**Product**
A motorised gait-training walker. It carries part or all of a patient's weight at the pelvis and has exoskeleton joints at the hips.

**Who needs it and why**
- Elderly patients relearning to walk after hip surgery. They can move their own legs but can't yet carry their weight.
- Bought by an integrator equipping one care group's clinics: 20 a year, run from the clinics' tablets over Wi-Fi.

**Patient and support**
- 45 to 90 kg, 1.50 to 1.80 m tall, hip breadth up to 420 mm
- Any support from none to full suspension, shown to the therapist; static proof load 135 kg
- Hips free to swing 25° back and 80° forward, with the angle recorded
- A sideways stumble puts 300 N on the thigh
- Handrail height adjustable by 150 mm without tools
- Nothing in front of the patient
- Wanted: collecting a patient seated in a wheelchair

**Driving**
- Up to 0.6 m/s, on level floors and ramps of 1 in 20
- 2 hours' use per charge

**Site**
- Passes doors 1,100 mm wide and 2,000 mm high; no longer than 1,650 mm
- At most 110 kg
- Indoor, wiped down daily
- Comes apart with hand tools for a van

**Safety**
- Emergency stop to ISO 13850, not defeated by any single fault
- Without power the patient stays up, can be let down by hand, and the walker can be pushed away
- No gap in the lift that can shear a finger

**Cost and making**
- Mid-priced: cost matters, but after safety
- Made by a small fabrication and machine shop, with no budget for moulds or press tools and two people for assembly

# The design

**Where the weight hangs**

A 90 kg patient is 883 N. I take the hip joint at 0.53 of stature plus a shoe, so it stands about 820 mm up on the shortest patient and 980 mm on the tallest. Lifting the tallest clear of the floor needs another 100 mm or so. A 300 mm stroke, with the hip axis running from 805 to 1,105 mm, just covers that.

An overhead gantry would hang the patient most simply, but with straps above a 1.80 m head it won't pass a 2,000 mm door. A column in front would be in the patient's way. So the column stands behind, and a yoke reaches round the pelvis. The price is overhang: the harness hangs 274 mm ahead of the guide rail, and 883 N × 0.274 m = 242 N m.

Two side frames run forward from a rear box to casters 1,298 mm ahead of the drive axle. The harness line is 718 mm ahead of the axle, well inside the wheelbase, and the front stays open.

**Lifting inside a slim column**

The overhang goes into a size 30 profile rail that moves through two fixed carriages, 100 mm apart. Each takes about 242 / 0.1 = 2.4 kN. The 550 mm rail is just long enough: at the top its lower end is still 1.5 mm below the lower carriage.

The cover is 136 mm wide, and the hood that slides inside it leaves about 34 mm on each side of a carriage. An electric spindle would need room for its motor there too; a 22 mm hydraulic barrel fits, and the pump can live in the box. Two cylinders of 16 mm bore push evenly on both sides of the rail. At 32 bar they give 2 × 201 mm² × 3.2 MPa ≈ 1,280 N. The relief valve is sealed at 37 bar. After the moving parts' weight that leaves about 132 kg at the harness, just under its 135 kg rating. At 20 mm/s they need 0.48 l/min of the pump's 0.5.

A check valve holds the load without power, a knob lowers it by hand, and a rupture valve in each cylinder port covers a burst hose. A closed stainless hood slides inside the cover, with 18 mm still engaged at the top. Where the rail's lower end rises through the column's foot, it runs in a guard tube, so it passes no edge that could shear a finger.

The hood's rear wall has to sink into a slit in the column bracket, and the whole moment turns round that slit's root. I give the root an 8 mm radius and close mast and ribs into a box with a 4 mm back plate. I estimate 206 MPa there with a 90 kg patient and about 300 MPa at proof load, in S355. Its fatigue life is still to be worked out.

**Weighing the patient**

A sliding yoke on a small load cell would read more cleanly, but it needs a second guide. I stand the yoke post directly on one shear-beam cell. Its rating of 1,000 kg looks absurd until the moment is counted: 9,810 N × 36.6 mm = 359 N m at its web, against 228 N m from the patient plus the yoke's own weight. The reading will shift somewhat with posture.

**Yoke and hips**

The two yoke arms are 36 × 12 mm S355, laser-cut, bent, then milled to 35 × 11 mm where they slide. They run on PTFE strips in a milled sleeve, 70 mm per side. Half the patient on one arm, 441 N at 196 mm, twists it to about 133 MPa equivalent. The sleeve is dowelled to the 42CrMo4 post. One hip loaded at the widest setting gives 118 N m of roll, and dowels 39 mm apart take 3 kN each.

I considered motors at the hips. These patients move their own legs, and motors would add mass and width where the arms are most loaded. The joints stay passive: one double-row bearing each, with a pin in an arc slot as the stop. A 50:20 belt turns the 120° swing into 300° of a 340° potentiometer.

The thigh bar is 7075, 28 × 10 mm. A 300 N stumble at the cuff bends it over 231 mm at the last screw hole: 69.3 N m / 375 mm³ = 185 MPa, well under its yield of some 460 MPa. The hip plates are milled 6061; cuffs and covers are printed PA12.

**Driving and standing**

Walker and patient weigh about 183 kg. A 1 in 20 ramp takes 90 N and rolling at 3 % takes 54 N. On 95 mm wheels that is 6.8 N m each. One 12 N m gear motor per wheel does it, and the speed difference steers. A single motor would need a differential and a steered wheel. At 60 rpm the speed is 0.6 m/s. Gearbox, motor, brake and encoder together are 223 mm long, so both sets lie in line between side plates 592 mm apart. The 0.5 N m brakes become 25 N m at the wheels. Their release levers come out through the service panel and latch, so the walker can be pushed without power.

The patient puts 883 × 718 / 1,298 = 488 N on the two casters. Each side tube, 40 × 3 mm S355, sees 244 N × 1.106 m = 270 N m at the box, or 90 MPa before its own share of the machine. The casters stand 95 mm outboard of the sockets, so the tubes are also twisted. A tongue with parallel flanks takes up to 80 N m of that without pulling on the draw screw. A spring latch keeps each tube in, even if the draw screw is forgotten.

The walker stands on one side frame but not on none. So only the left has a hand knob; the right needs a key, and the column propped first. Without frames or prop it would fall forward, because its centre of mass then lies about 230 mm ahead of the axle. So a fixed leg, a 50 × 2 mm square tube, stands under the column, 444 mm ahead of the axle, and carries about 400 N once the walker has sunk on to it. It ends 30 mm above the floor: a ramp's crest takes 15 mm of that, and the side tubes' bending under a patient about 5 mm.

**Making twenty**

No part needs a mould. The chassis and bracket are laser-cut plate and sawn tube, mostly S355, folded where needed and welded, and the carriage seat is milled after welding. The box is 1.5 mm 5052 sheet. Highly loaded joints are milled or turned, and the handrails are bent tube. Cylinders, rail, motors, harness and controls are bought.

**Power, leads and stopping**

Two sealed 12 V, 18 Ah batteries hold 432 Wh; two hours at 120 W use 240. They weigh 10.8 kg, low and near the driven wheels, where weight gives grip. The emergency stop has two contacts, each with its own lead to a dual-channel relay. One relay output opens the contactor and the other removes the drivers' enable; either alone closes the brakes and stops the pump. Nothing restarts until Start is pressed.

The lift's lead loops inside the column. Hip leads plug into the hood's top, so a damaged one is changed without taking off the yoke or hood. The hoses have self-sealing couplings and come filled with their cylinders.

Assembly runs chassis, drives, electronics tray, box, then the complete column, bolted on from behind. Yoke, hips and harness follow, then the rear panel, the batteries and the service panel, and last the side frames. Service is through the open rear.

**Check against the brief**

- Full suspension of 90 kg: met on force, 1,280 N against 883 N plus about 190 N for the moving parts.
- Proof load of 135 kg: to be tested, with strain gauges at the slit's root and the lift on its lower stops, because the relief valve won't let it raise more than about 132 kg. That load also brings the load cell to its full rating. The cylinders, without oil pressure there, need a test of their own at 38 bar.
- Support reading: measured from zero to full; its shift with posture is to be tested.
- Patient height and breadth: breadth is met by calculation; the swing plates open to 486 mm clear and the harness's padding to 468, against 420. Height isn't shown: the lift spares only 15 mm below and about 25 mm above, and legs vary by more, so patients must be measured and the stroke lengthened if need be.
- Hip swing: the joint gives 30° back and 90° forward. At the narrowest width the cuff's strap and the calf can touch the column near the backward end, so that is to be tested. By the sum it's missed there: the middle of a straight leg 25° back passes 107 − 68 = 39 mm from the column's side, less than half a calf. At any width, the fixed leg under the column can also strike the heel of a foot set near the middle: its front is 738 − 469 = 269 mm behind the hips, and the tallest patient's foot goes 980 × sin 25° = 414 mm back. The yoke arms must hold the hips further forward, clear of column and fixed leg, by a length to be worked out, and all that carries the overhang, from the arms and the post's joint to the load cell and the slit's root, must be made stronger to match.
- Stumble: the bar holds, at 185 MPa; the hip bearing takes 300 N × 0.325 m = 98 N m of tilt, of the 100 I allow it, so its maker must confirm that or it must grow; the printed cuff and its inserts are to be tested.
- Handrails: met, 200 mm by levers against 150.
- Open front: met, nothing joins the side frames ahead.
- Wheelchair collection: missed. The hip axis goes no lower than 805 mm, so staff must stand the patient up first. By hand that risks a fall, and a standing hoist needs legs that bear, so it takes a sling hoist that holds the patient upright: does each clinic have one whose base clears the front casters? A lower-reaching lift alone wouldn't do, because the wheelchair's back and wheels stand in the yoke's way.
- Speed: met, 0.6 m/s. Ramp: met on torque, 6.8 of 12 N m.
- Two hours: met on capacity when new, as lead gives about three quarters at this rate, 324 Wh against 240; to be tested on ageing batteries.
- Doors: met, about 920 of 1,100 mm over parked levers and under 1,400 of 2,000 mm high with the lift up. Length: met, about 1,470 of 1,650 mm with the casters turned forward.
- Mass: my first budget was 80 kg; the pieces as sized come nearer 93 kg. Met either way under 110 kg, to be weighed.
- Taking apart: met with hand keys, with the prop as the nuisance. If it's forgotten, the leg under the column catches the walker after 30 mm, whichever frame comes off last.
- Wi-Fi: the router and an outside aerial are in, but the software to drive from the tablets, show the support, record the hip angle and stop on a lost signal isn't in the model yet.
- Emergency stop: two channels throughout, so one failed contact, lead or output leaves the other; a full fault analysis is to be done, and conformity to be tested.
- Power loss: holding and lowering are met by check valve and lowering knob. The brake releases free the wheels, but the push against the 50:1 gearboxes is to be measured.
- Finger gaps: met by hood and guard tube. The hood leaves 1 mm at the cover's rim, and the yoke stays 25 mm above, as ISO 13854 asks for fingers. Below the column the capped rail end runs inside the leg, which is closed at the bottom.
- Daily wiping: to be tested; the box has open vent slots, so it takes a damp cloth and no spray.
- Cost: not costed; the pieces must be priced before release. Assembly by two: the heaviest lift is to be worked out.

The model that follows still has the short yoke, and I won't release it for making until that is put right. The hoist must be settled before the first patient.

design.py (build123d, millimetres) builds the pieces and their assembly, and ends with product, the parts list, where each made piece names the folder of its shop programs. Its other words: bodies: what moves as one, the first standing still; joins: how the copies of a body hold; joints: a tree, each at 0 in the pose drawn; stops: copies that meet at the end of a range; couples: gears, screws, belts and cables; rolls: how it runs on the floor; cables: drawn only; order: each copy with the way it comes from, and how far; show: about six seconds of the product at work; along: threaded on before the wire is fixed; carries: the load of its use; yearly: how many are made in a year; spec: the ratings, loads, sizes and flows of such a product; drives: what moves each axis; tools: tool points with their payload; tolerances: datums, sizes and fits that matter, by piece. Part 1 of 5:

FILE: design.py
"""SWalker: a motorised walker that carries a patient's weight at the pelvis.

The origin is on the floor under the drive axle; +x is rearward and -y is the patient's left.
"""
import math
from functools import cache

from build123d import *


SIDES = (-1, 1)  # left, right
X, Y, Z = Vector(1, 0, 0), Vector(0, 1, 0), Vector(0, 0, 1)
PITCH = {3: 0.5, 4: 0.7, 5: 0.8, 6: 1, 8: 1.25, 10: 1.5, 12: 1.75}
CLEAR = {3: 3.4, 4: 4.5, 5: 5.5, 6: 6.6, 8: 9, 10: 11, 12: 13}
LEAD_IN, PRESS = 0.5, 0.02
SIDE_Z = 490  # the side tubes' axis

# Power box
BOX_FRONT, BOX_REAR, BOX_HALF, BOX_TOP, BOX_R, BOX_T = -195, 50, 355, 598, 22, 1.5
BOX_SEAM, BOX_SKIRT, BOX_SIDE_Z, ARCH_Z, ARCH_X = 566, 50, 108, 135, (-62, -35)
VENT, VENT_PITCH, VENT_ROWS = (55, 6), 24, 3
VENT_GROUPS = [(117, 423), (190, 423), (70, 264), (143, 264)]  # y and top row of each column
STOP_AT, LAMP_AT, START_AT, HALT_AT = (-130, -169), (-63, -165), (-130, 85), (-66, 85)
BUTTON_HOLE, LAMP_HOLE = 22.3, 12.2  # IEC 60947-5-1 panel hole
SKIRT_SCREWS, SKIRT_SCREW_Z = (-240, 0, 240), 68
LIP_Y, PANEL_HALF, PANEL_SPLIT, PANEL_SCREW_Y = 303, 328, 440, 316  # the back of the box
REAR_SCREW_Z, SERVICE_SCREW_Z = (455, 550), (160, 420)
REAR_CONTROL_Z = 515
REAR_CONTROLS = {"Main switch": (-150, BUTTON_HOLE), "Circuit breaker": (-80, LAMP_HOLE), "Battery gauge": (0, BUTTON_HOLE),
                 "Charge fuse": (40, LAMP_HOLE), "Charge socket": (80, BUTTON_HOLE), "Aerial": (170, LAMP_HOLE)}  # y and hole
CAP_PROUD, CAP_LAP = 2, 4
CLINCH_HOLE, RIVET_NUT_D, RIVET_NUT_HEAD = 5.4, 7, 7.6  # for M4 clinch nuts and M5 rivet nuts

# Chassis
PLATE_Y, PLATE_T, WINDOW_R, CHASSIS_FRONT, CHASSIS_Z, CHASSIS_TOP = 296, 4, 25, -192, 50, 560
FLOOR_T, FLOOR_FLANGE, RIB_X, RIB_H, KNEE_H, KNEE_L = 2.5, 42, -50, 30, 85, 85
BRACE_X, BRACE_Y, BRACE_W = -186, (255, 40), 30  # its foot and head; the width counts level
BEAM, BEAM_WALL, LOWER_BEAM_Z = 40, 2, 298
CRUSH_D, CRUSH_WALL, CRUSH_PROUD, BRACKET_DOWEL = 14, 2.5, 3, 8
BEAM_X = CHASSIS_FRONT + BEAM / 2
REAR_BEAM, REAR_BEAM_WALL, REAR_BEAM_X, SHELF_Z = 20, 1.5, 37, 330
SOCKET_D, SOCKET_WALL, SOCKET_BORE, SOCKET_END = 48.3, 4, 40.6, 43.5  # DN40 pipe, bored
SOCKET_Y = PLATE_Y - SOCKET_D / 2
BEAM_Z = (LOWER_BEAM_Z, SIDE_Z + (SOCKET_D + BEAM) / 2)  # the upper beam lies on the sockets
SOCKET_SPIGOT, SOCKET_FLANGE, DRAW_L = 10, 6, 45
TONGUE_D, TONGUE_W, TONGUE_DEPTH, TONGUE_GAP, TONGUE_PLAY, TONGUE_LEAD = 30, 16, 12, 4, 0.1, 1  # the side frames' seat
LATCH_X, LATCH_PIN, LATCH_BITE, LATCH_STROKE, LATCH_NUT_H, LATCH_HANDLE = 20, 6, 4, 6, 10, (48, 30)  # the handle's reach and height
LATCH_Z, LATCH_GUIDE, LATCH_HOLE = SIDE_Z + SOCKET_D / 2 + LATCH_NUT_H, LATCH_PIN + 0.5, LATCH_PIN + 1
BATTERY, BATTERY_X, BATTERY_Y, PAN_T, PAN_H = (77, 181, 167), -140, 92, 1.5, 22  # 12 V 18 Ah block, sold up to 79 x 183
PAN_TOP, MAT_T, PAN_PLAY = CHASSIS_Z + FLOOR_T + PAN_T, 2, 2
BATTERY_Z = PAN_TOP + MAT_T
ROD_X, ROD_Y, WELD_NUT_H, BAR_W, BAR_H, BAR_T = BATTERY_X - 12, 202, 5, 42, 14, 1.5

# Electronics tray
TRAY_T, WALL_HALF, SHELF_HALF, WALL_TOP, SHELF_REAR = 2.5, 240, 290, 556, 47
WALL_X, DECK_Z = CHASSIS_FRONT + BEAM + TRAY_T, SHELF_Z + TRAY_T
WALL_SCREW_Y, SHELF_SCREW_Y, TRAY_HOLE, WALL_WINDOW_Z = 120, 170, 6, 378
DRIVER_Y, DRIVER_Z, DRIVER_HOLES = (-190, 190, 100), 450, 52
CONVERTER_Y, CONVERTER_HOLES, ROUTER_Z, ROUTER_HOLES = -100, 44, 480, 46
PUMP_AT, PUMP_FEET, PUMP_AXIS_Z, PUMP_TOP, PUMP_PORT_X, LOWERING_KNOB = (-25, 150), 70, 52, 90, 19, 20
NIPPLE_THREAD, NIPPLE_Z, ELBOW_Z = 16, (8, 26), 44  # screw couplings M16 x 2, ISO 15171-2
COMPUTER_AT, COMPUTER_HOLES = (-25, -232), [(-42.9, 40), (-42.9, -40), (42.9, 36.2), (42.9, -37.5)]  # PC/104, 96 x 90
CONTACTOR_AT, CONTACTOR_HOLES = (-25, -32), 30
RELAY_AT, RELAY, RELAY_HOLES = (22, -8), (98, 17.5, 120), 58
POWER_BOARD, POWER_HOLES, POWER_AT = (110, 90), (100, 80), (-32, -122)
SENSOR_BOARD, SENSOR_HOLES, BOARD_T, STANDOFF, STANDOFF_D = (50, 36), 21, 1.6, 8, 4.2
POWER_PLUGS = {"inlet": (25, 33), "contactor": (-5, 33), "pump": (-46, 22), "right": (-46, 6), "left": (-46, -10), "logic": (-46, -26),
               "relay": (-24, -37), "off": (-7, -37), "start": (6, -37), "lamp": (19, -37), "gauge": (32, -37), "coil": (46, 8), "enable": (47, -22)}
SENSOR_PLUGS = {"sensor": (-6.2, -11.75), "bus": (10.8, -11.75), "onward": (2, 11.75), "branch": (-9.5, 11.75)}  # JST PH, with their mouths at the edges
ENCODER_BOARD_AT = [(-102, -250), (-102, 250)]
GROMMET_AT, GROMMET_HOLE = [(-112, -205), (-112, -62), (-112, 205)], 25

# Drive: lengths along the axle count from the side plate's outer face
WHEEL_D, WHEEL_W, WHEEL_Y, RIM_D = 190, 40, 415, 162
AXLE_Z, AXLE_Y = WHEEL_D / 2, PLATE_Y + PLATE_T
GEARBOX, GEARBOX_L, GEARBOX_HOLES, PILOT_D = 80, 60, 62, 40
MOTOR_D, MOTOR_L, BRAKE_L, ENCODER_L = 63, 105, 34, 24
MOTOR_END_Y = PLATE_Y - GEARBOX_L - MOTOR_L
RELEASE_AT, RELEASE, RELEASE_REST, RELEASE_SWING, RELEASE_SLOT = 22, (84, 10, 3), 8, 25, (45, 10)  # the brakes' freewheel levers
SHAFT_D, KEY, KEY_SEAT, KEYWAY_TOP = 15, 5, 4.5, 9.8  # DIN 6885 key 5 x 5
SHAFT_SEAT = SHAFT_D + 0.005  # the middle of k5, for bearings and keyed hub
MOTOR_KEY, COUPLING_KEY, WHEEL_KEY = (9, 16), (41.5, 16), (110, 18)  # middle and length
BEARING_D, BEARING_W, BEARING_AT = 35, 11, (51, 76)  # 6202
HOUSING_D, HOUSING_L, HOUSING_FLANGE, HOUSING_SPIGOT, HOUSING_BORE = 56, 87, 16, 50, 31
CAP_T, CAP_SCREW_R, HUB_RECESS, END_WASHER_T = 3, 23, 8, 4
WHEEL_AT = WHEEL_Y - WHEEL_W / 2 - AXLE_Y
COUPLING_D, COUPLING_L, COUPLING_HUB, SPIDER_W, JAW_ANGLE = 30, 50, 18.5, 10, 55  # jaw coupling size 14

# Column and its bracket
BRACKET_HALF, BRACKET_T, BRACKET_Z, BRACKET_SLOPE, FLANGE_T, FLANGE_SCREW_Y = 34, 2.5, 290, 15, 10, 16
BRACKET_REAR, FLANGE_Z = CHASSIS_FRONT - FLANGE_T, LOWER_BEAM_Z - 14
COVER_FRONT, COVER_REAR, COVER_HALF, COVER_R, COVER_REAR_R, COVER_T = -525, -369, 68, 33, 15, 0.8
COVER_Z, HOOD_Z, HOOD_GAP, HOOD_TOP_T = (262, 746), (528, 868), 3, 1.5
TRIM_WALL, TRIM_LIP = 1.2, 4.5
MAST_X, MAST_T, MAST_TOP, MAST_WINDOW, SEAT_Z, SEAT_STOCK = -403, 10, 625, (20, 348, 408), 420, 1
RIB_REAR, RIB_TOP, RIB_KNEE, HOOD_SLIT, SLIT_R = -380, 590, 545, 10.5, 8
MAST_BACK_T, MAST_BACK_TOP = 4, 530
EAR_Z, EAR_H = 392, 12
FOOT_T, FOOT_SCREW_X, FOOT_SCREW_Z = 2, (-465, -415), 276
HOOK_AT, HOOK_L, GLAND_AT = (-280, 492), 62, (-345, 322)
CLIP_REACH, CLIP_RISE, CLIP_T, MAST_CLIP_Z = 9, 4.1, 2, 574  # the lift loom's clips
RAIL_X, RAIL, RAIL_Z, RAIL_HOLE_Z, RAIL_PITCH = -444, (26, 28), (224, 774), 749, 80  # size 30 profile rail
CARRIAGE, CARRIAGE_Z, CARRIAGE_HOLES, CARRIAGE_THREAD = (39, 60, 97), (474, 574), 40, 10  # HGH30CA block
LIFT_RANGE = (-100, 200)
GUARD, GUARD_WALL, GUARD_PLAY, GUARD_L, GUARD_TOP = 35, 1.5, 0.4, 135, SEAT_Z - 2  # the tube round the rail's lower end
CATCH, CATCH_WALL, CATCH_Z, CATCH_CAP = 50, 2, 30, 5  # the leg under the column, its height over the floor and its cap
CYLINDER_Y, CYLINDER_D, CYLINDER_BORE, PISTON_ROD, FOOT_PIN_Z, LUG_T = 44, 22, 16, 12, 305, 15
BARREL_Z, BORE_Z, PISTON_L, BAND_SCREW_X = (320, 692), 338, 15, -16
PORT_Z, PORT_REACH, PORT_D, PORT_THREAD, BANJO, BANJO_TAIL, BANJO_RISE = 329, 17, 16, 10, (18, 12), 34, 50  # ports M10 x 1

HEAD_FRONT, HEAD_REAR, HEAD_Z, HEAD_W, HEAD_STEP_X, CELL_GAP = -478, -379, (730, 788), 44, -436, 0.5
CELL_L, CELL, CELL_BOLT_X, POST_X = 130, 32, (-395, -420.4), -496.6  # shear beam, holes at 25.4 and 76.2
CELL_TOP = HEAD_Z[1] + CELL
CHEEK_T, CHEEK_REAR, CHEEK_SCREWS = 6, -410, [(-421, 770), (-421, 742), (-467, 756)]
PIN_Z, PIN_D, PIN_COLLAR, EYE_W = 845, 10, 16, 14
BRIDGE_T, BRIDGE_FRONT, BRIDGE_REAR, BRIDGE_LOW = 2, -435, -377, {-1: 786, 1: 804}
BRIDGE_SCREWS = {s: [(BRIDGE_FRONT + 7, BRIDGE_LOW[s] + z) for z in (7, 19)] for s in SIDES}
BRIDGE_WINDOW, BRIDGE_NOTCH = (-421, -396, 843, 857), (-395, 808)
HOOD_SCREWS = [(x, y) for x in (-422, -389) for y in (-14, 14)]
CELL_BOARD_AT, LEAD_SOCKETS = (-405, 824), [(-405.5, s * 14) for s in SIDES]
LEAD_THREAD, LEAD_SOCKET_Z, LEAD_PLUG_L = 8, (-9, 10), 28  # M8 round connectors, IEC 61076-2-104
BRIDGE_CLIP_AT = (CELL_BOARD_AT[0] + SENSOR_PLUGS["bus"][0] - CLIP_REACH, BRIDGE_LOW[-1] + 7)
POST_D, POST_FLAT, POST_TOP, POST_FOOT_D, POST_FORK, POST_THREAD, STUD_IN = 36, 14, 973, 44, 6, 25, 22
POST_RELIEF, POST_RELIEF_DEPTH = (-7, 14), 0.5
ARM_H, ARM_T, ARM_R, ARM_GAP, WIDTH_RANGE, TICK_PITCH, TICK_DEPTH = 36, 12, 36, 3, 70, 10, 0.3
SLEEVE_HALF, SLEEVE_H, SLEEVE_CREST, CREST_HALF, SLEEVE_WALL, SLEEVE_PLAY, SLEEVE_PLATE_T = 150, 64, 68, 65, 5, 0.3, 5
SKIM, RUN_OUT_R, SLIDE_END, SLIDE_LEAD = 0.5, 8.5, SLEEVE_HALF + 1, 1.5  # what the mill takes off each face of an arm's sliding leg
SLIDE_H, SLIDE_T, STRIP_W, STRIP_T = ARM_H - 2 * SKIM, ARM_T - 2 * SKIM, 12, 1
SLEEVE_X = POST_X - POST_FLAT
SLEEVE_T, WAY_H = SLEEVE_WALL + SLIDE_T + 2 * STRIP_T + SLEEVE_PLAY, SLIDE_H + 2 * STRIP_T + SLEEVE_PLAY
ARM_X, SLEEVE_SCREW_Z = SLEEVE_X - SLEEVE_WALL - STRIP_T + SKIM, 25.5
SLEEVE_SCREWS = [(y, z) for y in (-138, -65, 65, 138) for z in (-SLEEVE_SCREW_Z, SLEEVE_SCREW_Z)]
POST_SCREWS, KNOB_Y = [(57, 8), (41, 8), (-SLEEVE_SCREW_Z, 6)], 48  # height over the arm, thread
POST_DOWELS, POST_DOWEL, POST_DOWEL_HOLE = [(27, 10), (-12, SLEEVE_WALL - 0.5)], 8, (8.02, 17)  # height over the arm, depth in the sleeve

# Hips: places count from the hip axis, x rearward; widths count from the middle plane
HIP_X, HIP_Z, HIP_RANGE, HIP_POSE = -738, 905, (-30, 90), {-1: 9, 1: -6}
HIP_W, HIP_T, HIP_R, HIP_TAIL = 190, 20, 33, 128
HIP_FACE = HIP_W + HIP_T
UPRIGHT_X, UPRIGHT_W, UPRIGHT_T, UPRIGHT_TOP, HARNESS_SCREWS = 20, 36, 12, 230, (69, 139, 209)
ARM_END, SEAT_W, GROOVE_DEPTH, CLAMP_T = 78, ARM_H + 0.6, ARM_T - 1.5, 6  # the thinnest plate sold stands 1 out of its seat
CLAMP_SCREWS, ARM_PIN_X, ARM_PIN = [(x, y) for x in (88, 118) for y in (-23.5, 23.5)], 103, 8
PIVOT_D, PIVOT_BEARING, PIVOT_BEARING_W, PIVOT_SHOULDERS = 17, 40, 17.5, (22, 35)  # 3203
HUB_D, HUB_SPIGOT, HUB_SCREW_R = 64, 12, 14
STOP_R, STOP_PIN, STOP_PLAY, STOP_ANGLE = 26, 6, 0.2, 90 - sum(HIP_RANGE) / 2
SWING_W, SWING_T, SWING_R, SWING_L, BAR_SCREWS = 173, 10, 32, 108, (64, 94)
THIGH_BAR, THIGH_BAR_T, THIGH_BAR_X, THIGH_SLOT, THIGH_SLOT_W = 28, 10, (48, 356), (120, 346), 6
BAR_FACE = SWING_W + SWING_T
POT_X, POT_SCREW_Y, BLOCK, POT_SUNK, POT_SHAFT, POT_BUSH = 54.2, 17, (26, 46, 3), 7, 6.35, 9.5
POT_CAP_X, POT_CAP, POT_CAP_SCREW_Y, POT_CAP_FOOT, POT_LEAD_X = 56.4, (35.4, 28, 14.5), 28, 4.5, 68
PULLEY_D, PULLEY_W, BELT_W, BELT_T = (31.3, 12.2), HIP_FACE, HIP_FACE + 2, 1  # GT2, 50 and 20 teeth
HIP_COVER_R, HIP_COVER_H, HIP_COVER_SCREWS, SHELL_T = 30, 16.5, (-25, 32), 2
CASE_X, CASE, BOARD_SPACER = 99, (57, 43, 17.5), 4
CUFF_AT, CUFF_R, CUFF_T, CUFF_H, CUFF_ARC, CUFF_PAD, CUFF_SCREWS = 325, 66, 5, 70, 62, 76, 16
STRAP_W, STRAP_T, STRAP_LAP, STRAP_SCREW_ANGLE, STRAP_SCREWS = 50, 2, 42, 53, 13
UPPER_BAND_AT, UPPER_BAND_W, UPPER_BAND_TILT = 85, 24, 12

# Harness
HARNESS_X, HARNESS_Z, HARNESS, HARNESS_FLATS = HIP_X + UPRIGHT_X, 940, (118, 178), (18, 35)
VEST_T, VEST_H, COLLAR_H, BELT_Z, WEBBING_T, BUCKLE_Y = 14, 165, 70, (95, 145), 2.5, 32
COLLAR_END, PIPING, BELT_SPARE, TAIL_DROOP = 24, 4, 75, 25
FLAP_END_X = 48

# Side frames and handrails
FRAME_Y, LEG_X, REAR_LEG_X = 367, -1298, -292
SIDE_D, SIDE_WALL, SIDE_R, KINK_X, KINK = 40, 3, 80, -420, 30
PLUG_X = SOCKET_END - SOCKET_SPIGOT
TAIL_X = PLUG_X - TONGUE_GAP
GRIP_Z, HANDRAIL_D, HANDRAIL_WALL, HANDRAIL_R, GRIP_D, GRIP_X = 865, 35, 2, 150, 45, (-1110, -477)
HANDRAIL_ENDS, RAIL_RANGE, MARK_PITCH, MARK_D = (185, 253), (-25, 175), 25, 3
LEG_D, LEG_WALL, CASTER_H, LEG_PLUG = 42.4, 2.6, 128, (4, 28)
CASTER_D, CASTER_W, CASTER_TRAIL, CASTER_POSE = 100, 28, 24, {-1: 0, 1: 25}
COLLAR_D, COLLAR_Z, COLLAR_SEAT, COLLAR_LUG, LUG_R, LUG_W = 52, (-53, 35), 10, (-35, 7), 12, 44
SLEEVE_D, TEE_X, TEE_LUG, TEE_LUG_W, TEE_RECESS = 50, (14, 121), (98, 34), 44, 9
LEG_SEAT_D, SEAT_D, CLAMP_EAR = LEG_D + 0.3, SIDE_D + 0.06, 15
RAIL_BORE, TUBE_BORE, SLIT, WEB_R, GUSSET_T = 35.4, 40.3, 2, 9, 4
COLLAR_BORE, CROSS_SLIT, RELIEF_D, RELIEF_L = 35.3, (10, -7), 37, 12
CROSS_H, CROSS_W, CROSS_SCREW_Z, CROSS_LUG, CROSS_LUG_W, LEVER_Z, LEVER_SPACER = 80, 36, 30, 34, 32, 18, 31
CROSS_REACH = (REAR_LEG_X - KINK_X) * math.sin(math.radians(KINK))
RAIL_STOP_Z = SIDE_Z - CROSS_H / 2 - RAIL_RANGE[1] - 4.25  # the stop screw's head meets the clamp
LEVER_POSE, FRONT_LEVER_L, REAR_LEVER_L = {-1: 30, 1: 50}, 90, 70


# ---------------------------------------------------------------- sketch and feature helpers
def polygon(points):
    """A face through corners (x, y) or (x, y, radius)."""
    spots, ends = [Vector(*p[:2]) for p in points], []
    for k, p in enumerate(points):
        here = spots[k]
        if len(p) < 3 or not p[2]:
            ends.append((here, None, here))
            continue
        a, b = (spots[k - 1] - here).normalized(), (spots[(k + 1) % len(spots)] - here).normalized()
        half = math.acos(a.dot(b)) / 2
        run = p[2] / math.tan(half)
        ends.append((here + a * run, here + (a + b).normalized() * (p[2] / math.sin(half) - p[2]), here + b * run))
    edges = []
    for (start, middle, end), following in zip(ends, ends[1:] + ends[:1]):
        if middle is not None:
            edges.append(Edge.make_three_point_arc(start, middle, end))
        if (following[0] - end).length > 1e-6:
            edges.append(Edge.make_line(end, following[0]))
    face = Face(Wire(edges))
    return face if face.normal_at().Z > 0 else -face


def outline(points, mode=Mode.ADD):
    add(polygon(points), mode=mode)


def folded(points, thickness):
    """The section of a folded sheet: points run along one skin, and the metal lies to their left."""
    spots = [Vector(*p[:2]) for p in points]
    ways = [(b - a).normalized() for a, b in zip(spots, spots[1:])]
    other = []
    for p, here, a, b in zip(points, spots, ways[:1] + ways, ways + ways[-1:]):
        q = here + Z.cross(a + b) * (thickness / (1 + a.dot(b)))
        other.append((q.X, q.Y, p[2] - math.copysign(thickness, a.cross(b).Z)) if len(p) > 2 else (q.X, q.Y))
    return list(points) + other[::-1]


def corners(u0, u1, v0, v1, r=0):
    return [(u0, v0, r), (u1, v0, r), (u1, v1, r), (u0, v1, r)]


def grid(u, v):
    return [(a * u / 2, b * v / 2) for a in SIDES for b in SIDES]


def polar(r, angle):
    return r * math.cos(math.radians(angle)), r * math.sin(math.radians(angle))


def facing(at, way, across=None):
    """The place at a point, with its z along way."""
    return Plane(origin=at, x_dir=across, z_dir=way).location


def rod(points, way, d, length, mode=Mode.ADD):
    add([Solid.make_cylinder(d / 2, length, Plane(origin=p, z_dir=way)) for p in points], mode=mode)


def block(x0, x1, y0, y1, z0, z1, r=0, mode=Mode.ADD):
    extrude(Pos(0, 0, z0) * polygon(corners(x0, x1, y0, y1, r)), amount=z1 - z0, dir=Z, mode=mode)


def spun(profile, mode=Mode.ADD):
    revolve(Plane.XZ * polygon(profile), axis=Axis.Z, mode=mode)


def drill(points, way, d, depth):
    rod(points, way, d, depth, Mode.SUBTRACT)


def blind_thread(points, way, m, depth):
    """A tapped hole, with its core drilled three pitches deeper."""
    drill(points, way, m, depth)
    drill(points, way, round(m - PITCH[m] + 0.01, 1), depth + 3 * PITCH[m])


def sink(points, way, mouth, d):
    """A 90 degree countersink or lead-in at the mouth of a hole."""
    add([Solid.make_cone(mouth / 2, d / 2, (mouth - d) / 2, Plane(origin=p, z_dir=way)) for p in points], mode=Mode.SUBTRACT)


def bush(bore, d, length, c=LEAD_IN):
    """The half section of a turned sleeve with its edges broken."""
    a, b = bore / 2, d / 2
    return [(a + c, 0), (b - c, 0), (b, c), (b, length - c), (b - c, length), (a + c, length), (a, length - c), (a, c)]


def hollow_corners(sketch, near):
    return [sketch.vertices().sort_by_distance(p)[0] for p in near]


# ---------------------------------------------------------------- chassis
@cache
def make_side_plate():
    """Origin on the axle, in the inner face; y is up."""
    low, top = CHASSIS_Z - AXLE_Z, CHASSIS_TOP - AXLE_Z
    front, rear = CHASSIS_FRONT + 42, BOX_REAR - 27
    with BuildPart() as plate:
        with BuildSketch():
            outline(corners(CHASSIS_FRONT, BOX_REAR - 1, low, top, 4))
            outline([(u, v, WINDOW_R) for u, v in ((front, -5), (-90, -5), (rear, 105), (rear, 213), (front, 213))], Mode.SUBTRACT)
            outline(corners(front, rear, 243, 375, WINDOW_R), Mode.SUBTRACT)
            outline(corners(front, rear, 415, top - 16, 14), Mode.SUBTRACT)
            Circle(HOUSING_SPIGOT / 2 + 0.2, mode=Mode.SUBTRACT)
            with Locations(*grid(GEARBOX_HOLES, GEARBOX_HOLES)):
                Circle(7 / 2, mode=Mode.SUBTRACT)
        extrude(amount=PLATE_T)
    return plate.part


def kneed(low, middle):
    """A web across the chassis, with a knee at each end that backs the wheel's bracket."""
    knee = [(PLATE_Y, low), (PLATE_Y, KNEE_H), (PLATE_Y - 12, KNEE_H, 6), (PLATE_Y - KNEE_L, middle, 40)]
    outline(knee + [(-p[0], *p[1:]) for p in knee[::-1]])


@cache
def make_drive_rib():
    with BuildPart() as rib:
        with BuildSketch():
            kneed(FLOOR_T, RIB_H)
        extrude(amount=FLOOR_T)
    return rib.part


@cache
def make_drive_cross_member():
    """A shallow channel under the motors and batteries. Origin in its underside, below the axle."""
    front, r = BOX_FRONT + BOX_T, 2 * FLOOR_T
    with BuildPart() as member:
        with BuildSketch(Plane.XZ):
            outline(folded([(front, FLOOR_FLANGE), (front, 0, r), (BOX_REAR, 0, r), (BOX_REAR, FLOOR_FLANGE)], FLOOR_T))
        extrude(amount=PLATE_Y, both=True)
        with BuildSketch(Plane.YZ.offset(BOX_REAR - FLOOR_T)):
            kneed(r, FLOOR_FLANGE)
        extrude(amount=FLOOR_T)
        drill([(front, y, SKIRT_SCREW_Z - CHASSIS_Z) for y in SKIRT_SCREWS], X, CLINCH_HOLE, BOX_REAR - front)
        drill([(ROD_X, s * ROD_Y, 0) for s in SIDES], Z, CLEAR[6], FLOOR_T)
        with BuildSketch():
            with Locations(*[(x, y) for x in range(-80, 30, 20) for y in (-165, -55, 55, 165)]):
                SlotOverall(90, 8, rotation=90)  # air inlets
            with Locations(*[(BATTERY_X, s * BATTERY_Y) for s in SIDES]):
                RectangleRounded(56, 160, 10)  # the battery pan closes these
        extrude(amount=FLOOR_T, mode=Mode.SUBTRACT)
    return member.part


@cache
def make_chassis_brace():
    """One of two struts from the floor to the lower beam, which keep the chassis from racking sideways."""
    (foot, head), low, high = BRACE_Y, CHASSIS_Z + FLOOR_T, BEAM_Z[0] - BEAM / 2
    with BuildPart() as brace:
        with BuildSketch():
            outline([(foot, low), (foot + BRACE_W, low), (head + BRACE_W, high), (head, high)])
        extrude(amount=FLOOR_T)
    return brace.part


def rivet_nut_holes(points, way, wall):
    drill(points, way, RIVET_NUT_D, wall)
    sink(points, way, RIVET_NUT_HEAD, RIVET_NUT_D)


def box_tube(size, wall):
    outline(corners(-size / 2, size / 2, -size / 2, size / 2, 2 * wall))
    outline(corners(wall - size / 2, size / 2 - wall, wall - size / 2, size / 2 - wall, wall), Mode.SUBTRACT)


@cache
def make_cross_beam():
    """The bracket screws pass through crush tubes; the dowel between them carries the column until they are in."""
    with BuildPart() as beam:
        with BuildSketch(Plane.XZ):
            box_tube(BEAM, BEAM_WALL)
        extrude(amount=PLATE_Y, both=True)
        drill([(-BEAM / 2, s * FLANGE_SCREW_Y, 0) for s in SIDES], X, CLEAR[8], BEAM_WALL)
        drill([(-BEAM / 2, 0, 0)], X, BRACKET_DOWEL + 0.2, BEAM_WALL)
        drill([(BEAM / 2, s * FLANGE_SCREW_Y, 0) for s in SIDES], -X, CRUSH_D + 0.5, BEAM_WALL)
        rivet_nut_holes([(BEAM / 2, s * WALL_SCREW_Y, 0) for s in SIDES], -X, BEAM_WALL)
    return beam.part


CRUSH_L = BEAM - BEAM_WALL + CRUSH_PROUD


@cache
def make_crush_tube():
    with BuildPart() as tube:
        with BuildSketch():
            Circle(CRUSH_D / 2)
            Circle(CRUSH_D / 2 - CRUSH_WALL, mode=Mode.SUBTRACT)
        extrude(amount=CRUSH_L)
    return tube.part


@cache
def make_rear_beam():
    with BuildPart() as beam:
        with BuildSketch(Plane.XZ):
            box_tube(REAR_BEAM, REAR_BEAM_WALL)
        extrude(amount=PLATE_Y, both=True)
        rivet_nut_holes([(0, s * SHELF_SCREW_Y, REAR_BEAM / 2) for s in SIDES], -Z, REAR_BEAM_WALL)
    return beam.part


SOCKET_L = SOCKET_END - CHASSIS_FRONT
FRAME_SOCKET = [(SOCKET_BORE / 2 + 1, 0), (SOCKET_D / 2, 0), (SOCKET_D / 2, SOCKET_L), (SOCKET_BORE / 2, SOCKET_L), (SOCKET_BORE / 2, 1)]


@cache
def make_frame_socket():
    """Takes the tail of a side tube. The walker stands on one side frame, so only one comes off by hand. Origin at its mouth; x is up."""
    with BuildPart() as socket:
        with BuildSketch(Plane.XZ):
            outline(FRAME_SOCKET)
        revolve(axis=Axis.Z)
        drill([(0, 0, LATCH_X - CHASSIS_FRONT)], X, LATCH_GUIDE, SOCKET_D)
    return socket.part


TONGUE_H, TONGUE_HALF = TONGUE_GAP + TONGUE_DEPTH, (TONGUE_W - TONGUE_PLAY) / 2
SOCKET_PLUG = [(CLEAR[10] / 2, -TONGUE_H), (TONGUE_D / 2 - 1, -TONGUE_H), (TONGUE_D / 2, 1 - TONGUE_H), (TONGUE_D / 2, 0), (SOCKET_BORE / 2 - 1.1, 0), (SOCKET_BORE / 2 - 0.1, 1), (SOCKET_BORE / 2 - 0.1, SOCKET_SPIGOT), (22, SOCKET_SPIGOT),
               (22, SOCKET_SPIGOT + SOCKET_FLANGE - LEAD_IN), (21.5, SOCKET_SPIGOT + SOCKET_FLANGE), (CLEAR[10] / 2, SOCKET_SPIGOT + SOCKET_FLANGE)]


@cache
def make_socket_plug():
    """Closes the socket. Its tongue has parallel flanks, so that the side frame's torque, up to 80 N m, puts no pull on the draw screw; both plugs are welded with it upright."""
    with BuildPart() as plug:
        with BuildSketch(Plane.XZ):
            outline(SOCKET_PLUG)
        revolve(axis=Axis.Z)
        with BuildSketch(Plane.YZ):
            for s in SIDES:
                outline([(s * TONGUE_HALF, 0), (s * TONGUE_D, 0), (s * TONGUE_D, -TONGUE_H), (s * (TONGUE_HALF - TONGUE_LEAD), -TONGUE_H), (s * TONGUE_HALF, TONGUE_LEAD - TONGUE_H)])
        extrude(amount=TONGUE_D, both=True, mode=Mode.SUBTRACT)
    return plug.part


@cache
def make_battery_pan():
    u, v, r = BATTERY[0] / 2 + PAN_PLAY + PAN_T, BATTERY_Y + BATTERY[1] / 2 + PAN_PLAY + PAN_T, 2 * PAN_T
    with BuildPart() as pan:
        with BuildSketch(Plane.XZ):
            outline(folded([(-u, PAN_H), (-u, 0, r), (u, 0, r), (u, PAN_H)], PAN_T))
        extrude(amount=v - r, both=True)
        with BuildSketch(Plane.YZ):
            outline(folded([(-v, PAN_H), (-v, 0, r), (v, 0, r), (v, PAN_H)], PAN_T))
        extrude(amount=u - 4 * r, both=True)
    return pan.part


@cache
def make_battery_bar():
    """A channel wide enough for the wing nuts to turn in."""
    with BuildPart() as bar:
        with BuildSketch(Plane.XZ):
            outline(folded([(-BAR_W / 2, BAR_H), (-BAR_W / 2, 0, 2 * BAR_T), (BAR_W / 2, 0, 2 * BAR_T), (BAR_W / 2, BAR_H)], BAR_T))
        extrude(amount=ROD_Y + 16, both=True)
        drill([(0, s * ROD_Y, 0) for s in SIDES], Z, 7, BAR_T)
    return bar.part


WALL_THREADS = [*[(y, DRIVER_Z + s * DRIVER_HOLES) for y in DRIVER_Y for s in SIDES], *[(CONVERTER_Y, DRIVER_Z + s * CONVERTER_HOLES) for s in SIDES],
                *[(s * ROUTER_HOLES, ROUTER_Z) for s in SIDES]]
SHELF_THREADS = [*[(CONTACTOR_AT[0] + s * CONTACTOR_HOLES, CONTACTOR_AT[1]) for s in SIDES], *[(RELAY_AT[0], RELAY_AT[1] + s * RELAY_HOLES) for s in SIDES]]
SHELF_STANDOFFS = [*[(POWER_AT[0] + u, POWER_AT[1] + v) for u, v in grid(*POWER_HOLES)], *[(x + s * SENSOR_HOLES, y) for x, y in ENCODER_BOARD_AT for s in SIDES]]
COMPUTER_SCREWS = [(COMPUTER_AT[0] + u, COMPUTER_AT[1] + v) for u, v in COMPUTER_HOLES]
PUMP_SCREWS = [(PUMP_AT[0] + u, PUMP_AT[1] + v) for u, v in grid(44, 2 * PUMP_FEET)]


@cache
def make_electronics_tray():
    """The wall cools the motor drivers in the air from the front vents. Origin in the shelf's underside."""
    front, top = WALL_X - TRAY_T, WALL_TOP - SHELF_Z
    with BuildPart() as tray:
        with BuildSketch(Plane.XZ):
            outline(folded([(front, top), (front, 0, 6), (SHELF_REAR, 0)], TRAY_T))
        extrude(amount=SHELF_HALF, both=True)
        with BuildSketch(Plane.YZ.offset(front)):
            for s in SIDES:
                outline(corners(*sorted((s * WALL_HALF, s * (SHELF_HALF + 20))), 40, top + 20, 6))
            outline(corners(-34, 34, top - 42, top + 20, 6))
            outline(corners(-34, 34, WALL_WINDOW_Z - SHELF_Z - 26, WALL_WINDOW_Z - SHELF_Z + 40, 10))
        extrude(amount=TRAY_T, mode=Mode.SUBTRACT)
        drill([(front, y, z - SHELF_Z) for y, z in WALL_THREADS], X, CLINCH_HOLE, TRAY_T)
        drill([(front, s * WALL_SCREW_Y, BEAM_Z[1] - SHELF_Z) for s in SIDES], X, TRAY_HOLE, TRAY_T)
        for points, d in ((SHELF_THREADS, CLINCH_HOLE), (SHELF_STANDOFFS, STANDOFF_D), (COMPUTER_SCREWS, CLEAR[3]), (PUMP_SCREWS, CLEAR[6]), (GROMMET_AT, GROMMET_HOLE),
                          ([(REAR_BEAM_X, s * SHELF_SCREW_Y) for s in SIDES], TRAY_HOLE)):
            drill(points, Z, d, TRAY_T)
    return tray.part


# ---------------------------------------------------------------- drive
SPIGOT_L = PLATE_T - 0.5
END_BRACKET = [(PILOT_D / 2 + LEAD_IN, -SPIGOT_L), (HOUSING_SPIGOT / 2 - LEAD_IN, -SPIGOT_L), (HOUSING_SPIGOT / 2, LEAD_IN - SPIGOT_L), (HOUSING_SPIGOT / 2, 0), (54, 0), (54, HOUSING_FLANGE),
               (HOUSING_D / 2, HOUSING_FLANGE), (HOUSING_D / 2, HOUSING_L - LEAD_IN), (HOUSING_D / 2 - LEAD_IN, HOUSING_L), (BEARING_D / 2 + LEAD_IN, HOUSING_L),
               (BEARING_D / 2, HOUSING_L - LEAD_IN), (BEARING_D / 2, BEARING_AT[0] - 0.2), (HOUSING_BORE / 2, BEARING_AT[0] - 0.2), (HOUSING_BORE / 2, 3 - SPIGOT_L),
               (PILOT_D / 2, 3 - SPIGOT_L), (PILOT_D / 2, LEAD_IN - SPIGOT_L)]
CAP_SCREWS = [polar(CAP_SCREW_R, a) for a in (90, 210, 330)]


@cache
def make_end_bracket():
    """Carries the wheel's two bearings, and centres the gearbox by its pilot."""
    with BuildPart() as bracket:
        with BuildSketch(Plane.XZ):
            outline(END_BRACKET)
        revolve(axis=Axis.Z)
        with BuildSketch(Plane.XY.offset(-PLATE_T)):
            RectangleRounded(GEARBOX, GEARBOX, 8)
        extrude(amount=HOUSING_L + PLATE_T, mode=Mode.INTERSECT)
        drill(grid(GEARBOX_HOLES, GEARBOX_HOLES), Z, 7, HOUSING_FLANGE)
        blind_thread([(*p, HOUSING_L) for p in CAP_SCREWS], -Z, 4, 9)
    return bracket.part


@cache
def make_bearing_cap():
    with BuildPart() as cap:
        with BuildSketch():
            Circle(HOUSING_D / 2 + 1)
            Circle(28 / 2, mode=Mode.SUBTRACT)
            with Locations(*CAP_SCREWS):
                Circle(CLEAR[4] / 2, mode=Mode.SUBTRACT)
        extrude(amount=CAP_T)
    return cap.part


SHAFT_ENDS, SHAFT_COLLAR = (COUPLING_L - COUPLING_HUB + 0.5, WHEEL_AT + WHEEL_W - HUB_RECESS - 1), (BEARING_AT[0] + BEARING_W, BEARING_AT[1])


def shaft_profile(r):
    (a, b), (c, d) = SHAFT_ENDS, SHAFT_COLLAR
    tip = SHAFT_D / 2 - LEAD_IN
    return [(0, a), (tip, a), (r, a + r - tip), (r, c), (10, c), (10, d), (r, d), (r, b - r + tip), (tip, b), (0, b)]


def keyseats(*keys):
    for z, length in keys:
        extrude(Plane((KEY_SEAT, 0, z), x_dir=Z, z_dir=X) * polygon(corners(-length / 2, length / 2, -KEY / 2, KEY / 2, KEY / 2)), amount=KEY, mode=Mode.SUBTRACT)


@cache
def make_wheel_shaft():
    with BuildPart() as shaft:
        with BuildSketch(Plane.XZ):
            outline(shaft_profile(SHAFT_SEAT / 2))
        revolve(axis=Axis.Z)
        keyseats(COUPLING_KEY, WHEEL_KEY)
        blind_thread([(0, 0, SHAFT_ENDS[1])], -Z, 6, 12)
    return shaft.part


def turned_part(profile):
    with BuildPart() as part:
        with BuildSketch(Plane.XZ):
            outline(profile)
        revolve(axis=Axis.Z)
    return part.part


WHEEL_SPACER = bush(SHAFT_D + 0.25, 20.5, WHEEL_AT - HOUSING_L, 0.3)


@cache
def make_wheel_spacer():
    return turned_part(WHEEL_SPACER)


# ---------------------------------------------------------------- box
LIP_NUTS = [(s * PANEL_SCREW_Y, z) for z in REAR_SCREW_Z + SERVICE_SCREW_Z for s in SIDES]


@cache
def make_box_shell():
    """Front, sides and the two rear lips, from one sheet."""
    with BuildPart() as shell:
        with BuildSketch(Plane.XY.offset(BOX_SKIRT)):
            outline(folded([(BOX_REAR, LIP_Y), (BOX_REAR, BOX_HALF, BOX_R), (BOX_FRONT, BOX_HALF, BOX_R),
                            (BOX_FRONT, -BOX_HALF, BOX_R), (BOX_REAR, -BOX_HALF, BOX_R), (BOX_REAR, -LIP_Y)], BOX_T))
        extrude(amount=BOX_SEAM - BOX_SKIRT)
        with BuildSketch(Plane.XZ):  # the sides stop short of the skirt, and rise over the axle
            outline([(BOX_FRONT + BOX_T, 0), (BOX_REAR, 0), (BOX_REAR, ARCH_Z), (ARCH_X[1], ARCH_Z, 20), (ARCH_X[0], BOX_SIDE_Z, 20), (BOX_FRONT + BOX_T, BOX_SIDE_Z)])
        extrude(amount=BOX_HALF, both=True, mode=Mode.SUBTRACT)
        with BuildSketch(Plane.YZ.offset(BOX_FRONT)):
            for s in SIDES:
                outline(corners(*sorted((s * (BOX_HALF - BOX_R - 3), s * BOX_HALF)), 0, BOX_SIDE_Z))
            outline(corners(-BRACKET_HALF - 2, BRACKET_HALF + 2, FLANGE_Z - 2, BOX_TOP, 2))
            with Locations(*[(s * y, z - k * VENT_PITCH) for s in SIDES for y, z in VENT_GROUPS for k in range(VENT_ROWS)]):
                SlotOverall(*VENT)
        extrude(amount=BOX_T, mode=Mode.SUBTRACT)
        drill([(BOX_FRONT, s * SOCKET_Y, SIDE_Z) for s in SIDES], X, SIDE_D + 4, BOX_T)
        drill([(BOX_FRONT, y, SKIRT_SCREW_Z) for y in SKIRT_SCREWS], X, 5, BOX_T)
        drill([(BOX_REAR, y, z) for y, z in LIP_NUTS], -X, CLINCH_HOLE, BOX_T)
    return shell.part


@cache
def make_box_lid():
    """Its four rounded edges leave the corners open for the caps. Origin in its top face."""
    drop = BOX_SEAM - BOX_TOP
    with BuildPart() as lid:
        with BuildSketch(Plane.XZ):
            outline(folded([(BOX_REAR, drop), (BOX_REAR, 0, BOX_R), (BOX_FRONT, 0, BOX_R), (BOX_FRONT, drop)], BOX_T))
        extrude(amount=BOX_HALF - BOX_R - 1, both=True)
        with BuildSketch(Plane.YZ.offset(BOX_FRONT + BOX_R + 1)):
            outline(folded([(BOX_HALF, drop), (BOX_HALF, 0, BOX_R), (-BOX_HALF, 0, BOX_R), (-BOX_HALF, drop)], BOX_T))
        extrude(amount=BOX_REAR - BOX_FRONT - 2 * BOX_R - 2)
        drill([STOP_AT, START_AT, HALT_AT], -Z, BUTTON_HOLE, BOX_T)
        drill([LAMP_AT], -Z, LAMP_HOLE, BOX_T)
    return lid.part


def rounded_corner(r, reach):
    """The corner of a box with edges of radius r, about the centre of its ball."""
    with BuildPart() as corner:
        block(-reach, r, -reach, r, -reach, r)
        fillet(corner.edges().filter_by(lambda e: sorted(e.center())[1] > r - 0.01), r)
    return corner.part


@cache
def make_corner_cap():
    drop = BOX_TOP - BOX_R - BOX_SEAM
    with BuildPart() as cap:
        add(rounded_corner(BOX_R + CAP_PROUD, 30))
        block(-CAP_LAP, 30, -CAP_LAP, 30, -drop - CAP_LAP, 30, mode=Mode.INTERSECT)
        add(rounded_corner(BOX_R + 0.05, 30), mode=Mode.SUBTRACT)
    return cap.part


@cache
def make_rear_panel():
    with BuildPart() as panel:
        with BuildSketch():
            outline(corners(-PANEL_HALF, PANEL_HALF, PANEL_SPLIT + 0.5, BOX_TOP - BOX_R - 2, 4))
            with Locations(*[(s * SOCKET_Y, LATCH_Z + LATCH_HANDLE[1] + LATCH_STROKE / 2) for s in SIDES]):
                SlotOverall(LATCH_PIN + LATCH_STROKE + 4, LATCH_PIN + 1.5, rotation=90, mode=Mode.SUBTRACT)  # these keep the latches' bevels facing forward
        extrude(amount=BOX_T)
        drill([(s * PANEL_SCREW_Y, z) for s in SIDES for z in REAR_SCREW_Z], Z, CLEAR[5], BOX_T)
        drill([(s * SOCKET_Y, SIDE_Z) for s in SIDES], Z, 24, BOX_T)
        for y, d in REAR_CONTROLS.values():
            drill([(y, REAR_CONTROL_Z)], Z, d, BOX_T)
    return panel.part


@cache
def make_service_panel():
    with BuildPart() as panel:
        with BuildSketch():
            outline([(-LIP_Y, BOX_SKIRT, 4), (LIP_Y, BOX_SKIRT, 4), (PANEL_HALF, ARCH_Z, 20), (PANEL_HALF, PANEL_SPLIT - 0.5, 4),
                     (-PANEL_HALF, PANEL_SPLIT - 0.5, 4), (-PANEL_HALF, ARCH_Z, 20)])
            with Locations(*[(y, 400 - k * VENT_PITCH) for y in (-235, -45, 45, 235) for k in range(VENT_ROWS)]):
                SlotOverall(*VENT, mode=Mode.SUBTRACT)
            with Locations(*[(s * (MOTOR_END_Y - RELEASE_AT), AXLE_Z + RELEASE_SLOT[0] / 2 - 2) for s in SIDES]):
                SlotOverall(*RELEASE_SLOT, rotation=90, mode=Mode.SUBTRACT)  # the wheels are set free here without power
        extrude(amount=BOX_T)
        drill([*[(s * PANEL_SCREW_Y, z) for s in SIDES for z in SERVICE_SCREW_Z], *[(y, SKIRT_SCREW_Z) for y in SKIRT_SCREWS]], Z, CLEAR[5], BOX_T)
        drill([(PUMP_AT[1], DECK_Z + PUMP_AXIS_Z)], Z, LOWERING_KNOB + 5, BOX_T)  # the lift is let down here without power
    return panel.part


# ---------------------------------------------------------------- column
BRACKET_FRONT, SLIT_Z = RIB_REAR + HOOD_SLIT, HOOD_Z[0] + LIFT_RANGE[0] - 5
MAST_FRONT = MAST_X - MAST_T
SEAT_X = MAST_FRONT + SEAT_STOCK


def bracket_top_z(x):
    return CHASSIS_TOP - (BRACKET_REAR - x) * math.tan(math.radians(BRACKET_SLOPE))


def bracket_side(left):
    """Rises inside the hood as a rib of the mast; the hood's rear wall sinks into the slit, which the cover hides. The rib's pull turns round the slit's wide front radius. y is up."""
    with BuildPart() as side:
        with BuildSketch():
            outline([(BRACKET_REAR, BRACKET_Z), (BRACKET_REAR, CHASSIS_TOP), (BRACKET_FRONT, bracket_top_z(BRACKET_FRONT)), (BRACKET_FRONT, SLIT_Z, HOOD_SLIT - SLIT_R), (RIB_REAR, SLIT_Z, SLIT_R),
                     (RIB_REAR, RIB_KNEE, 10), (MAST_X + 8, RIB_TOP, 3), (MAST_X, RIB_TOP), (MAST_X, BRACKET_Z)])
        extrude(amount=BRACKET_T)
        if left:
            drill([HOOK_AT], Z, 8.2, BRACKET_T)
            drill([GLAND_AT], Z, 12.2, BRACKET_T)
    return side.part


@cache
def make_left_bracket_side():
    return bracket_side(True)


@cache
def make_right_bracket_side():
    return bracket_side(False)


@cache
def make_bracket_top():
    """Origin in the front edge of its top face."""
    length = (BRACKET_REAR - BRACKET_FRONT) / math.cos(math.radians(BRACKET_SLOPE)) - BRACKET_T * math.tan(math.radians(BRACKET_SLOPE))
    with BuildPart() as top:
        with BuildSketch():
            Rectangle(length, 2 * (BRACKET_HALF - BRACKET_T), align=(Align.MIN, Align.CENTER))
        extrude(amount=-BRACKET_T)
    return top.part


@cache
def make_bracket_bottom():
    with BuildPart() as strip:
        with BuildSketch():
            Rectangle(BRACKET_REAR - MAST_X, 2 * (BRACKET_HALF - BRACKET_T))
            Circle(3, mode=Mode.SUBTRACT)  # drain
        extrude(amount=BRACKET_T)
    return strip.part


FLANGE_SCREWS = [(s * FLANGE_SCREW_Y, z) for z in BEAM_Z for s in SIDES]
CARRIAGE_SCREWS = [(u, z + v) for z in CARRIAGE_Z for u, v in grid(CARRIAGE_HOLES, CARRIAGE_HOLES)]


@cache
def make_bracket_flange():
    with BuildPart() as flange:
        with BuildSketch():
            outline(corners(-BRACKET_HALF, BRACKET_HALF, FLANGE_Z, CHASSIS_TOP))
            outline(corners(7 - BRACKET_HALF, BRACKET_HALF - 7, BEAM_Z[0] + 26, BEAM_Z[1] - 26, 6), Mode.SUBTRACT)
        extrude(amount=FLANGE_T)
        drill(FLANGE_SCREWS, Z, 8, FLANGE_T)
        drill([(0, z) for z in BEAM_Z], Z, BRACKET_DOWEL - PRESS, FLANGE_T)
    return flange.part


@cache
def make_mast():
    """The carriages' seat is milled after welding. The hoses pass through the window, and the cover is screwed to the ears."""
    ear, (half, low, high) = COVER_HALF - COVER_T, MAST_WINDOW
    edge = [(BRACKET_HALF, BRACKET_Z), (BRACKET_HALF, EAR_Z - EAR_H / 2, 4), (ear, EAR_Z - EAR_H / 2), (ear, EAR_Z + EAR_H / 2), (BRACKET_HALF, EAR_Z + EAR_H / 2, 4), (BRACKET_HALF, MAST_TOP, 6)]
    with BuildPart() as mast:
        with BuildSketch():
            outline(edge + [(-p[0], *p[1:]) for p in edge[::-1]])
            outline(corners(-half, half, low, high, 10), Mode.SUBTRACT)
        extrude(amount=MAST_T)
        block(-BRACKET_HALF, BRACKET_HALF, SEAT_Z, MAST_TOP, 0, SEAT_STOCK, mode=Mode.SUBTRACT)
        drill(CARRIAGE_SCREWS, Z, CLEAR[8], MAST_T)
        drill([(CLIP_REACH, MAST_CLIP_Z)], Z, 3, MAST_T)
        for s in SIDES:
            blind_thread([(s * ear, EAR_Z, MAST_T / 2)], -s * X, 4, 8)
    return mast.part


@cache
def make_mast_back():
    """Closes mast and ribs into a box beside the hood's slit. Its legs straddle the hoses and lead its pull down past the slit's root; the lower carriage's screws pass through it."""
    inner, (half, low, high) = BRACKET_HALF - BRACKET_T, MAST_WINDOW
    edge = [(half, high, 10), (half, low, 4), (inner, low), (inner, MAST_BACK_TOP)]
    with BuildPart() as plate:
        with BuildSketch():
            outline(edge + [(-p[0], *p[1:]) for p in edge[::-1]])
        extrude(amount=MAST_BACK_T)
        drill(CARRIAGE_SCREWS[:4], Z, 15, MAST_BACK_T)
    return plate.part


@cache
def make_cylinder_lug():
    with BuildPart() as lug:
        with BuildSketch():
            outline([(MAST_FRONT, BRACKET_Z), (MAST_FRONT, FOOT_PIN_Z + 14), (RAIL_X - 15, FOOT_PIN_Z + 14, 12), (RAIL_X - 15, BRACKET_Z)])
        extrude(amount=LUG_T)
        drill([(RAIL_X, FOOT_PIN_Z)], Z, 8, LUG_T)
    return lug.part

def column_plan(grow):
    """The plan of the column cover's outside, grown or shrunk."""
    front, rear, half = COVER_FRONT - grow, COVER_REAR + grow, COVER_HALF + grow
    return [(front, -half, COVER_R + grow), (rear, -half, COVER_REAR_R + grow), (rear, half, COVER_REAR_R + grow), (front, half, COVER_R + grow)]


FOOT_SCREWS = [(x, s) for s in SIDES for x in FOOT_SCREW_X]
COVER_SCREWS = [*[(x, FOOT_SCREW_Z) for x in FOOT_SCREW_X], (MAST_X - MAST_T / 2, EAR_Z)]


@cache
def make_column_foot():
    """Closes the column below. Origin in its top face."""
    half, drop, r = COVER_HALF - COVER_T, FOOT_SCREW_Z - 8 - BRACKET_Z, 2 * FOOT_T
    tab, mouth = (FOOT_SCREW_X[0] - 12, FOOT_SCREW_X[1] + 12), (GUARD + GUARD_PLAY) / 2
    with BuildPart() as foot:
        with BuildSketch():
            outline(column_plan(-COVER_T - 1))
            for s in SIDES:  # reliefs beside the tabs
                outline(corners(tab[0] - 4, tab[1] + 4, *sorted((s * (half - r - 2), s * COVER_HALF))), Mode.SUBTRACT)
        extrude(amount=-FOOT_T)
        with BuildSketch(Plane.YZ.offset(tab[0])):
            outline(folded([(half, drop), (half, 0, r), (-half, 0, r), (-half, drop)], FOOT_T))
        extrude(amount=tab[1] - tab[0])
        block(RAIL_X - mouth, RAIL_X + mouth, -mouth, mouth, -FOOT_T, 0, 2, Mode.SUBTRACT)
        drill([(x, -half, FOOT_SCREW_Z - BRACKET_Z) for x in FOOT_SCREW_X], Y, CLINCH_HOLE, 2 * half)
    return foot.part


@cache
def make_rail_guard():
    """The rail's lower end rises and sinks in this tube, and so passes no edge that could shear a finger. It is welded into the foot from below, and ends under the carriages' milled seat."""
    with BuildPart() as guard:
        with BuildSketch():
            box_tube(GUARD, GUARD_WALL)
        extrude(amount=GUARD_L)
    return guard.part


@cache
def make_column_leg():
    """Catches the walker if the last side frame comes off with the column unpropped. It is welded under the foot, where the cylinder lugs back it, and the rail sinks into it. Origin in its lower end."""
    with BuildPart() as leg:
        with BuildSketch():
            box_tube(CATCH, CATCH_WALL)
        extrude(amount=BRACKET_Z - FOOT_T - CATCH_Z - CATCH_CAP)
    return leg.part


def column_wall(outer, inner, z0, z1, mode=Mode.ADD):
    """A wall round the column, between two plans."""
    extrude(Pos(0, 0, z0) * (polygon(column_plan(outer)) - polygon(column_plan(inner))), amount=z1 - z0, dir=Z, mode=mode)


def rear_gap(half, z0, z1, r=0):
    """Cuts through the rear of a wall round the column."""
    extrude(Plane.YZ.offset(RIB_REAR) * polygon(corners(-half, half, z0, z1, r)), amount=2 * HOOD_SLIT, dir=X, mode=Mode.SUBTRACT)


@cache
def make_column_cover():
    """A stainless sheet rolled round the column, with its seam and a notch for the bracket at the rear. The lowest yoke stays 25 above it."""
    with BuildPart() as cover:
        column_wall(0, -COVER_T, *COVER_Z)
        rear_gap(0.15, *COVER_Z)
        rear_gap(BRACKET_HALF + 2, COVER_Z[0] - 10, round(bracket_top_z(COVER_REAR)) + 2, 3)
        drill([(x, -COVER_HALF, z) for x, z in COVER_SCREWS], Y, 5, 2 * COVER_HALF)
    return cover.part


@cache
def make_column_hood():
    """Rides with the lift inside the cover, closed all round; 18 of it stay inside at the top of the stroke."""
    with BuildPart() as hood:
        column_wall(-HOOD_GAP, -HOOD_GAP - COVER_T, *HOOD_Z)
        rear_gap(0.15, *HOOD_Z)
    return hood.part


@cache
def make_hood_top():
    with BuildPart() as top:
        with BuildSketch():
            outline(column_plan(-HOOD_GAP))
        extrude(amount=HOOD_TOP_T)
        drill([(POST_X, 0)], Z, POST_D + 4, HOOD_TOP_T)  # clear of the post, so that the cell weighs all
        drill(HOOD_SCREWS, Z, 5, HOOD_TOP_T)
        drill(LEAD_SOCKETS, Z, 15, HOOD_TOP_T)  # the hood lifts off over the sockets
    return top.part


CHEEK_Y = HEAD_W / 2 + CHEEK_T
BRIDGE_STANDOFFS = [*[(CELL_BOARD_AT[0] + s * SENSOR_HOLES, CELL_BOARD_AT[1]) for s in SIDES], BRIDGE_CLIP_AT]
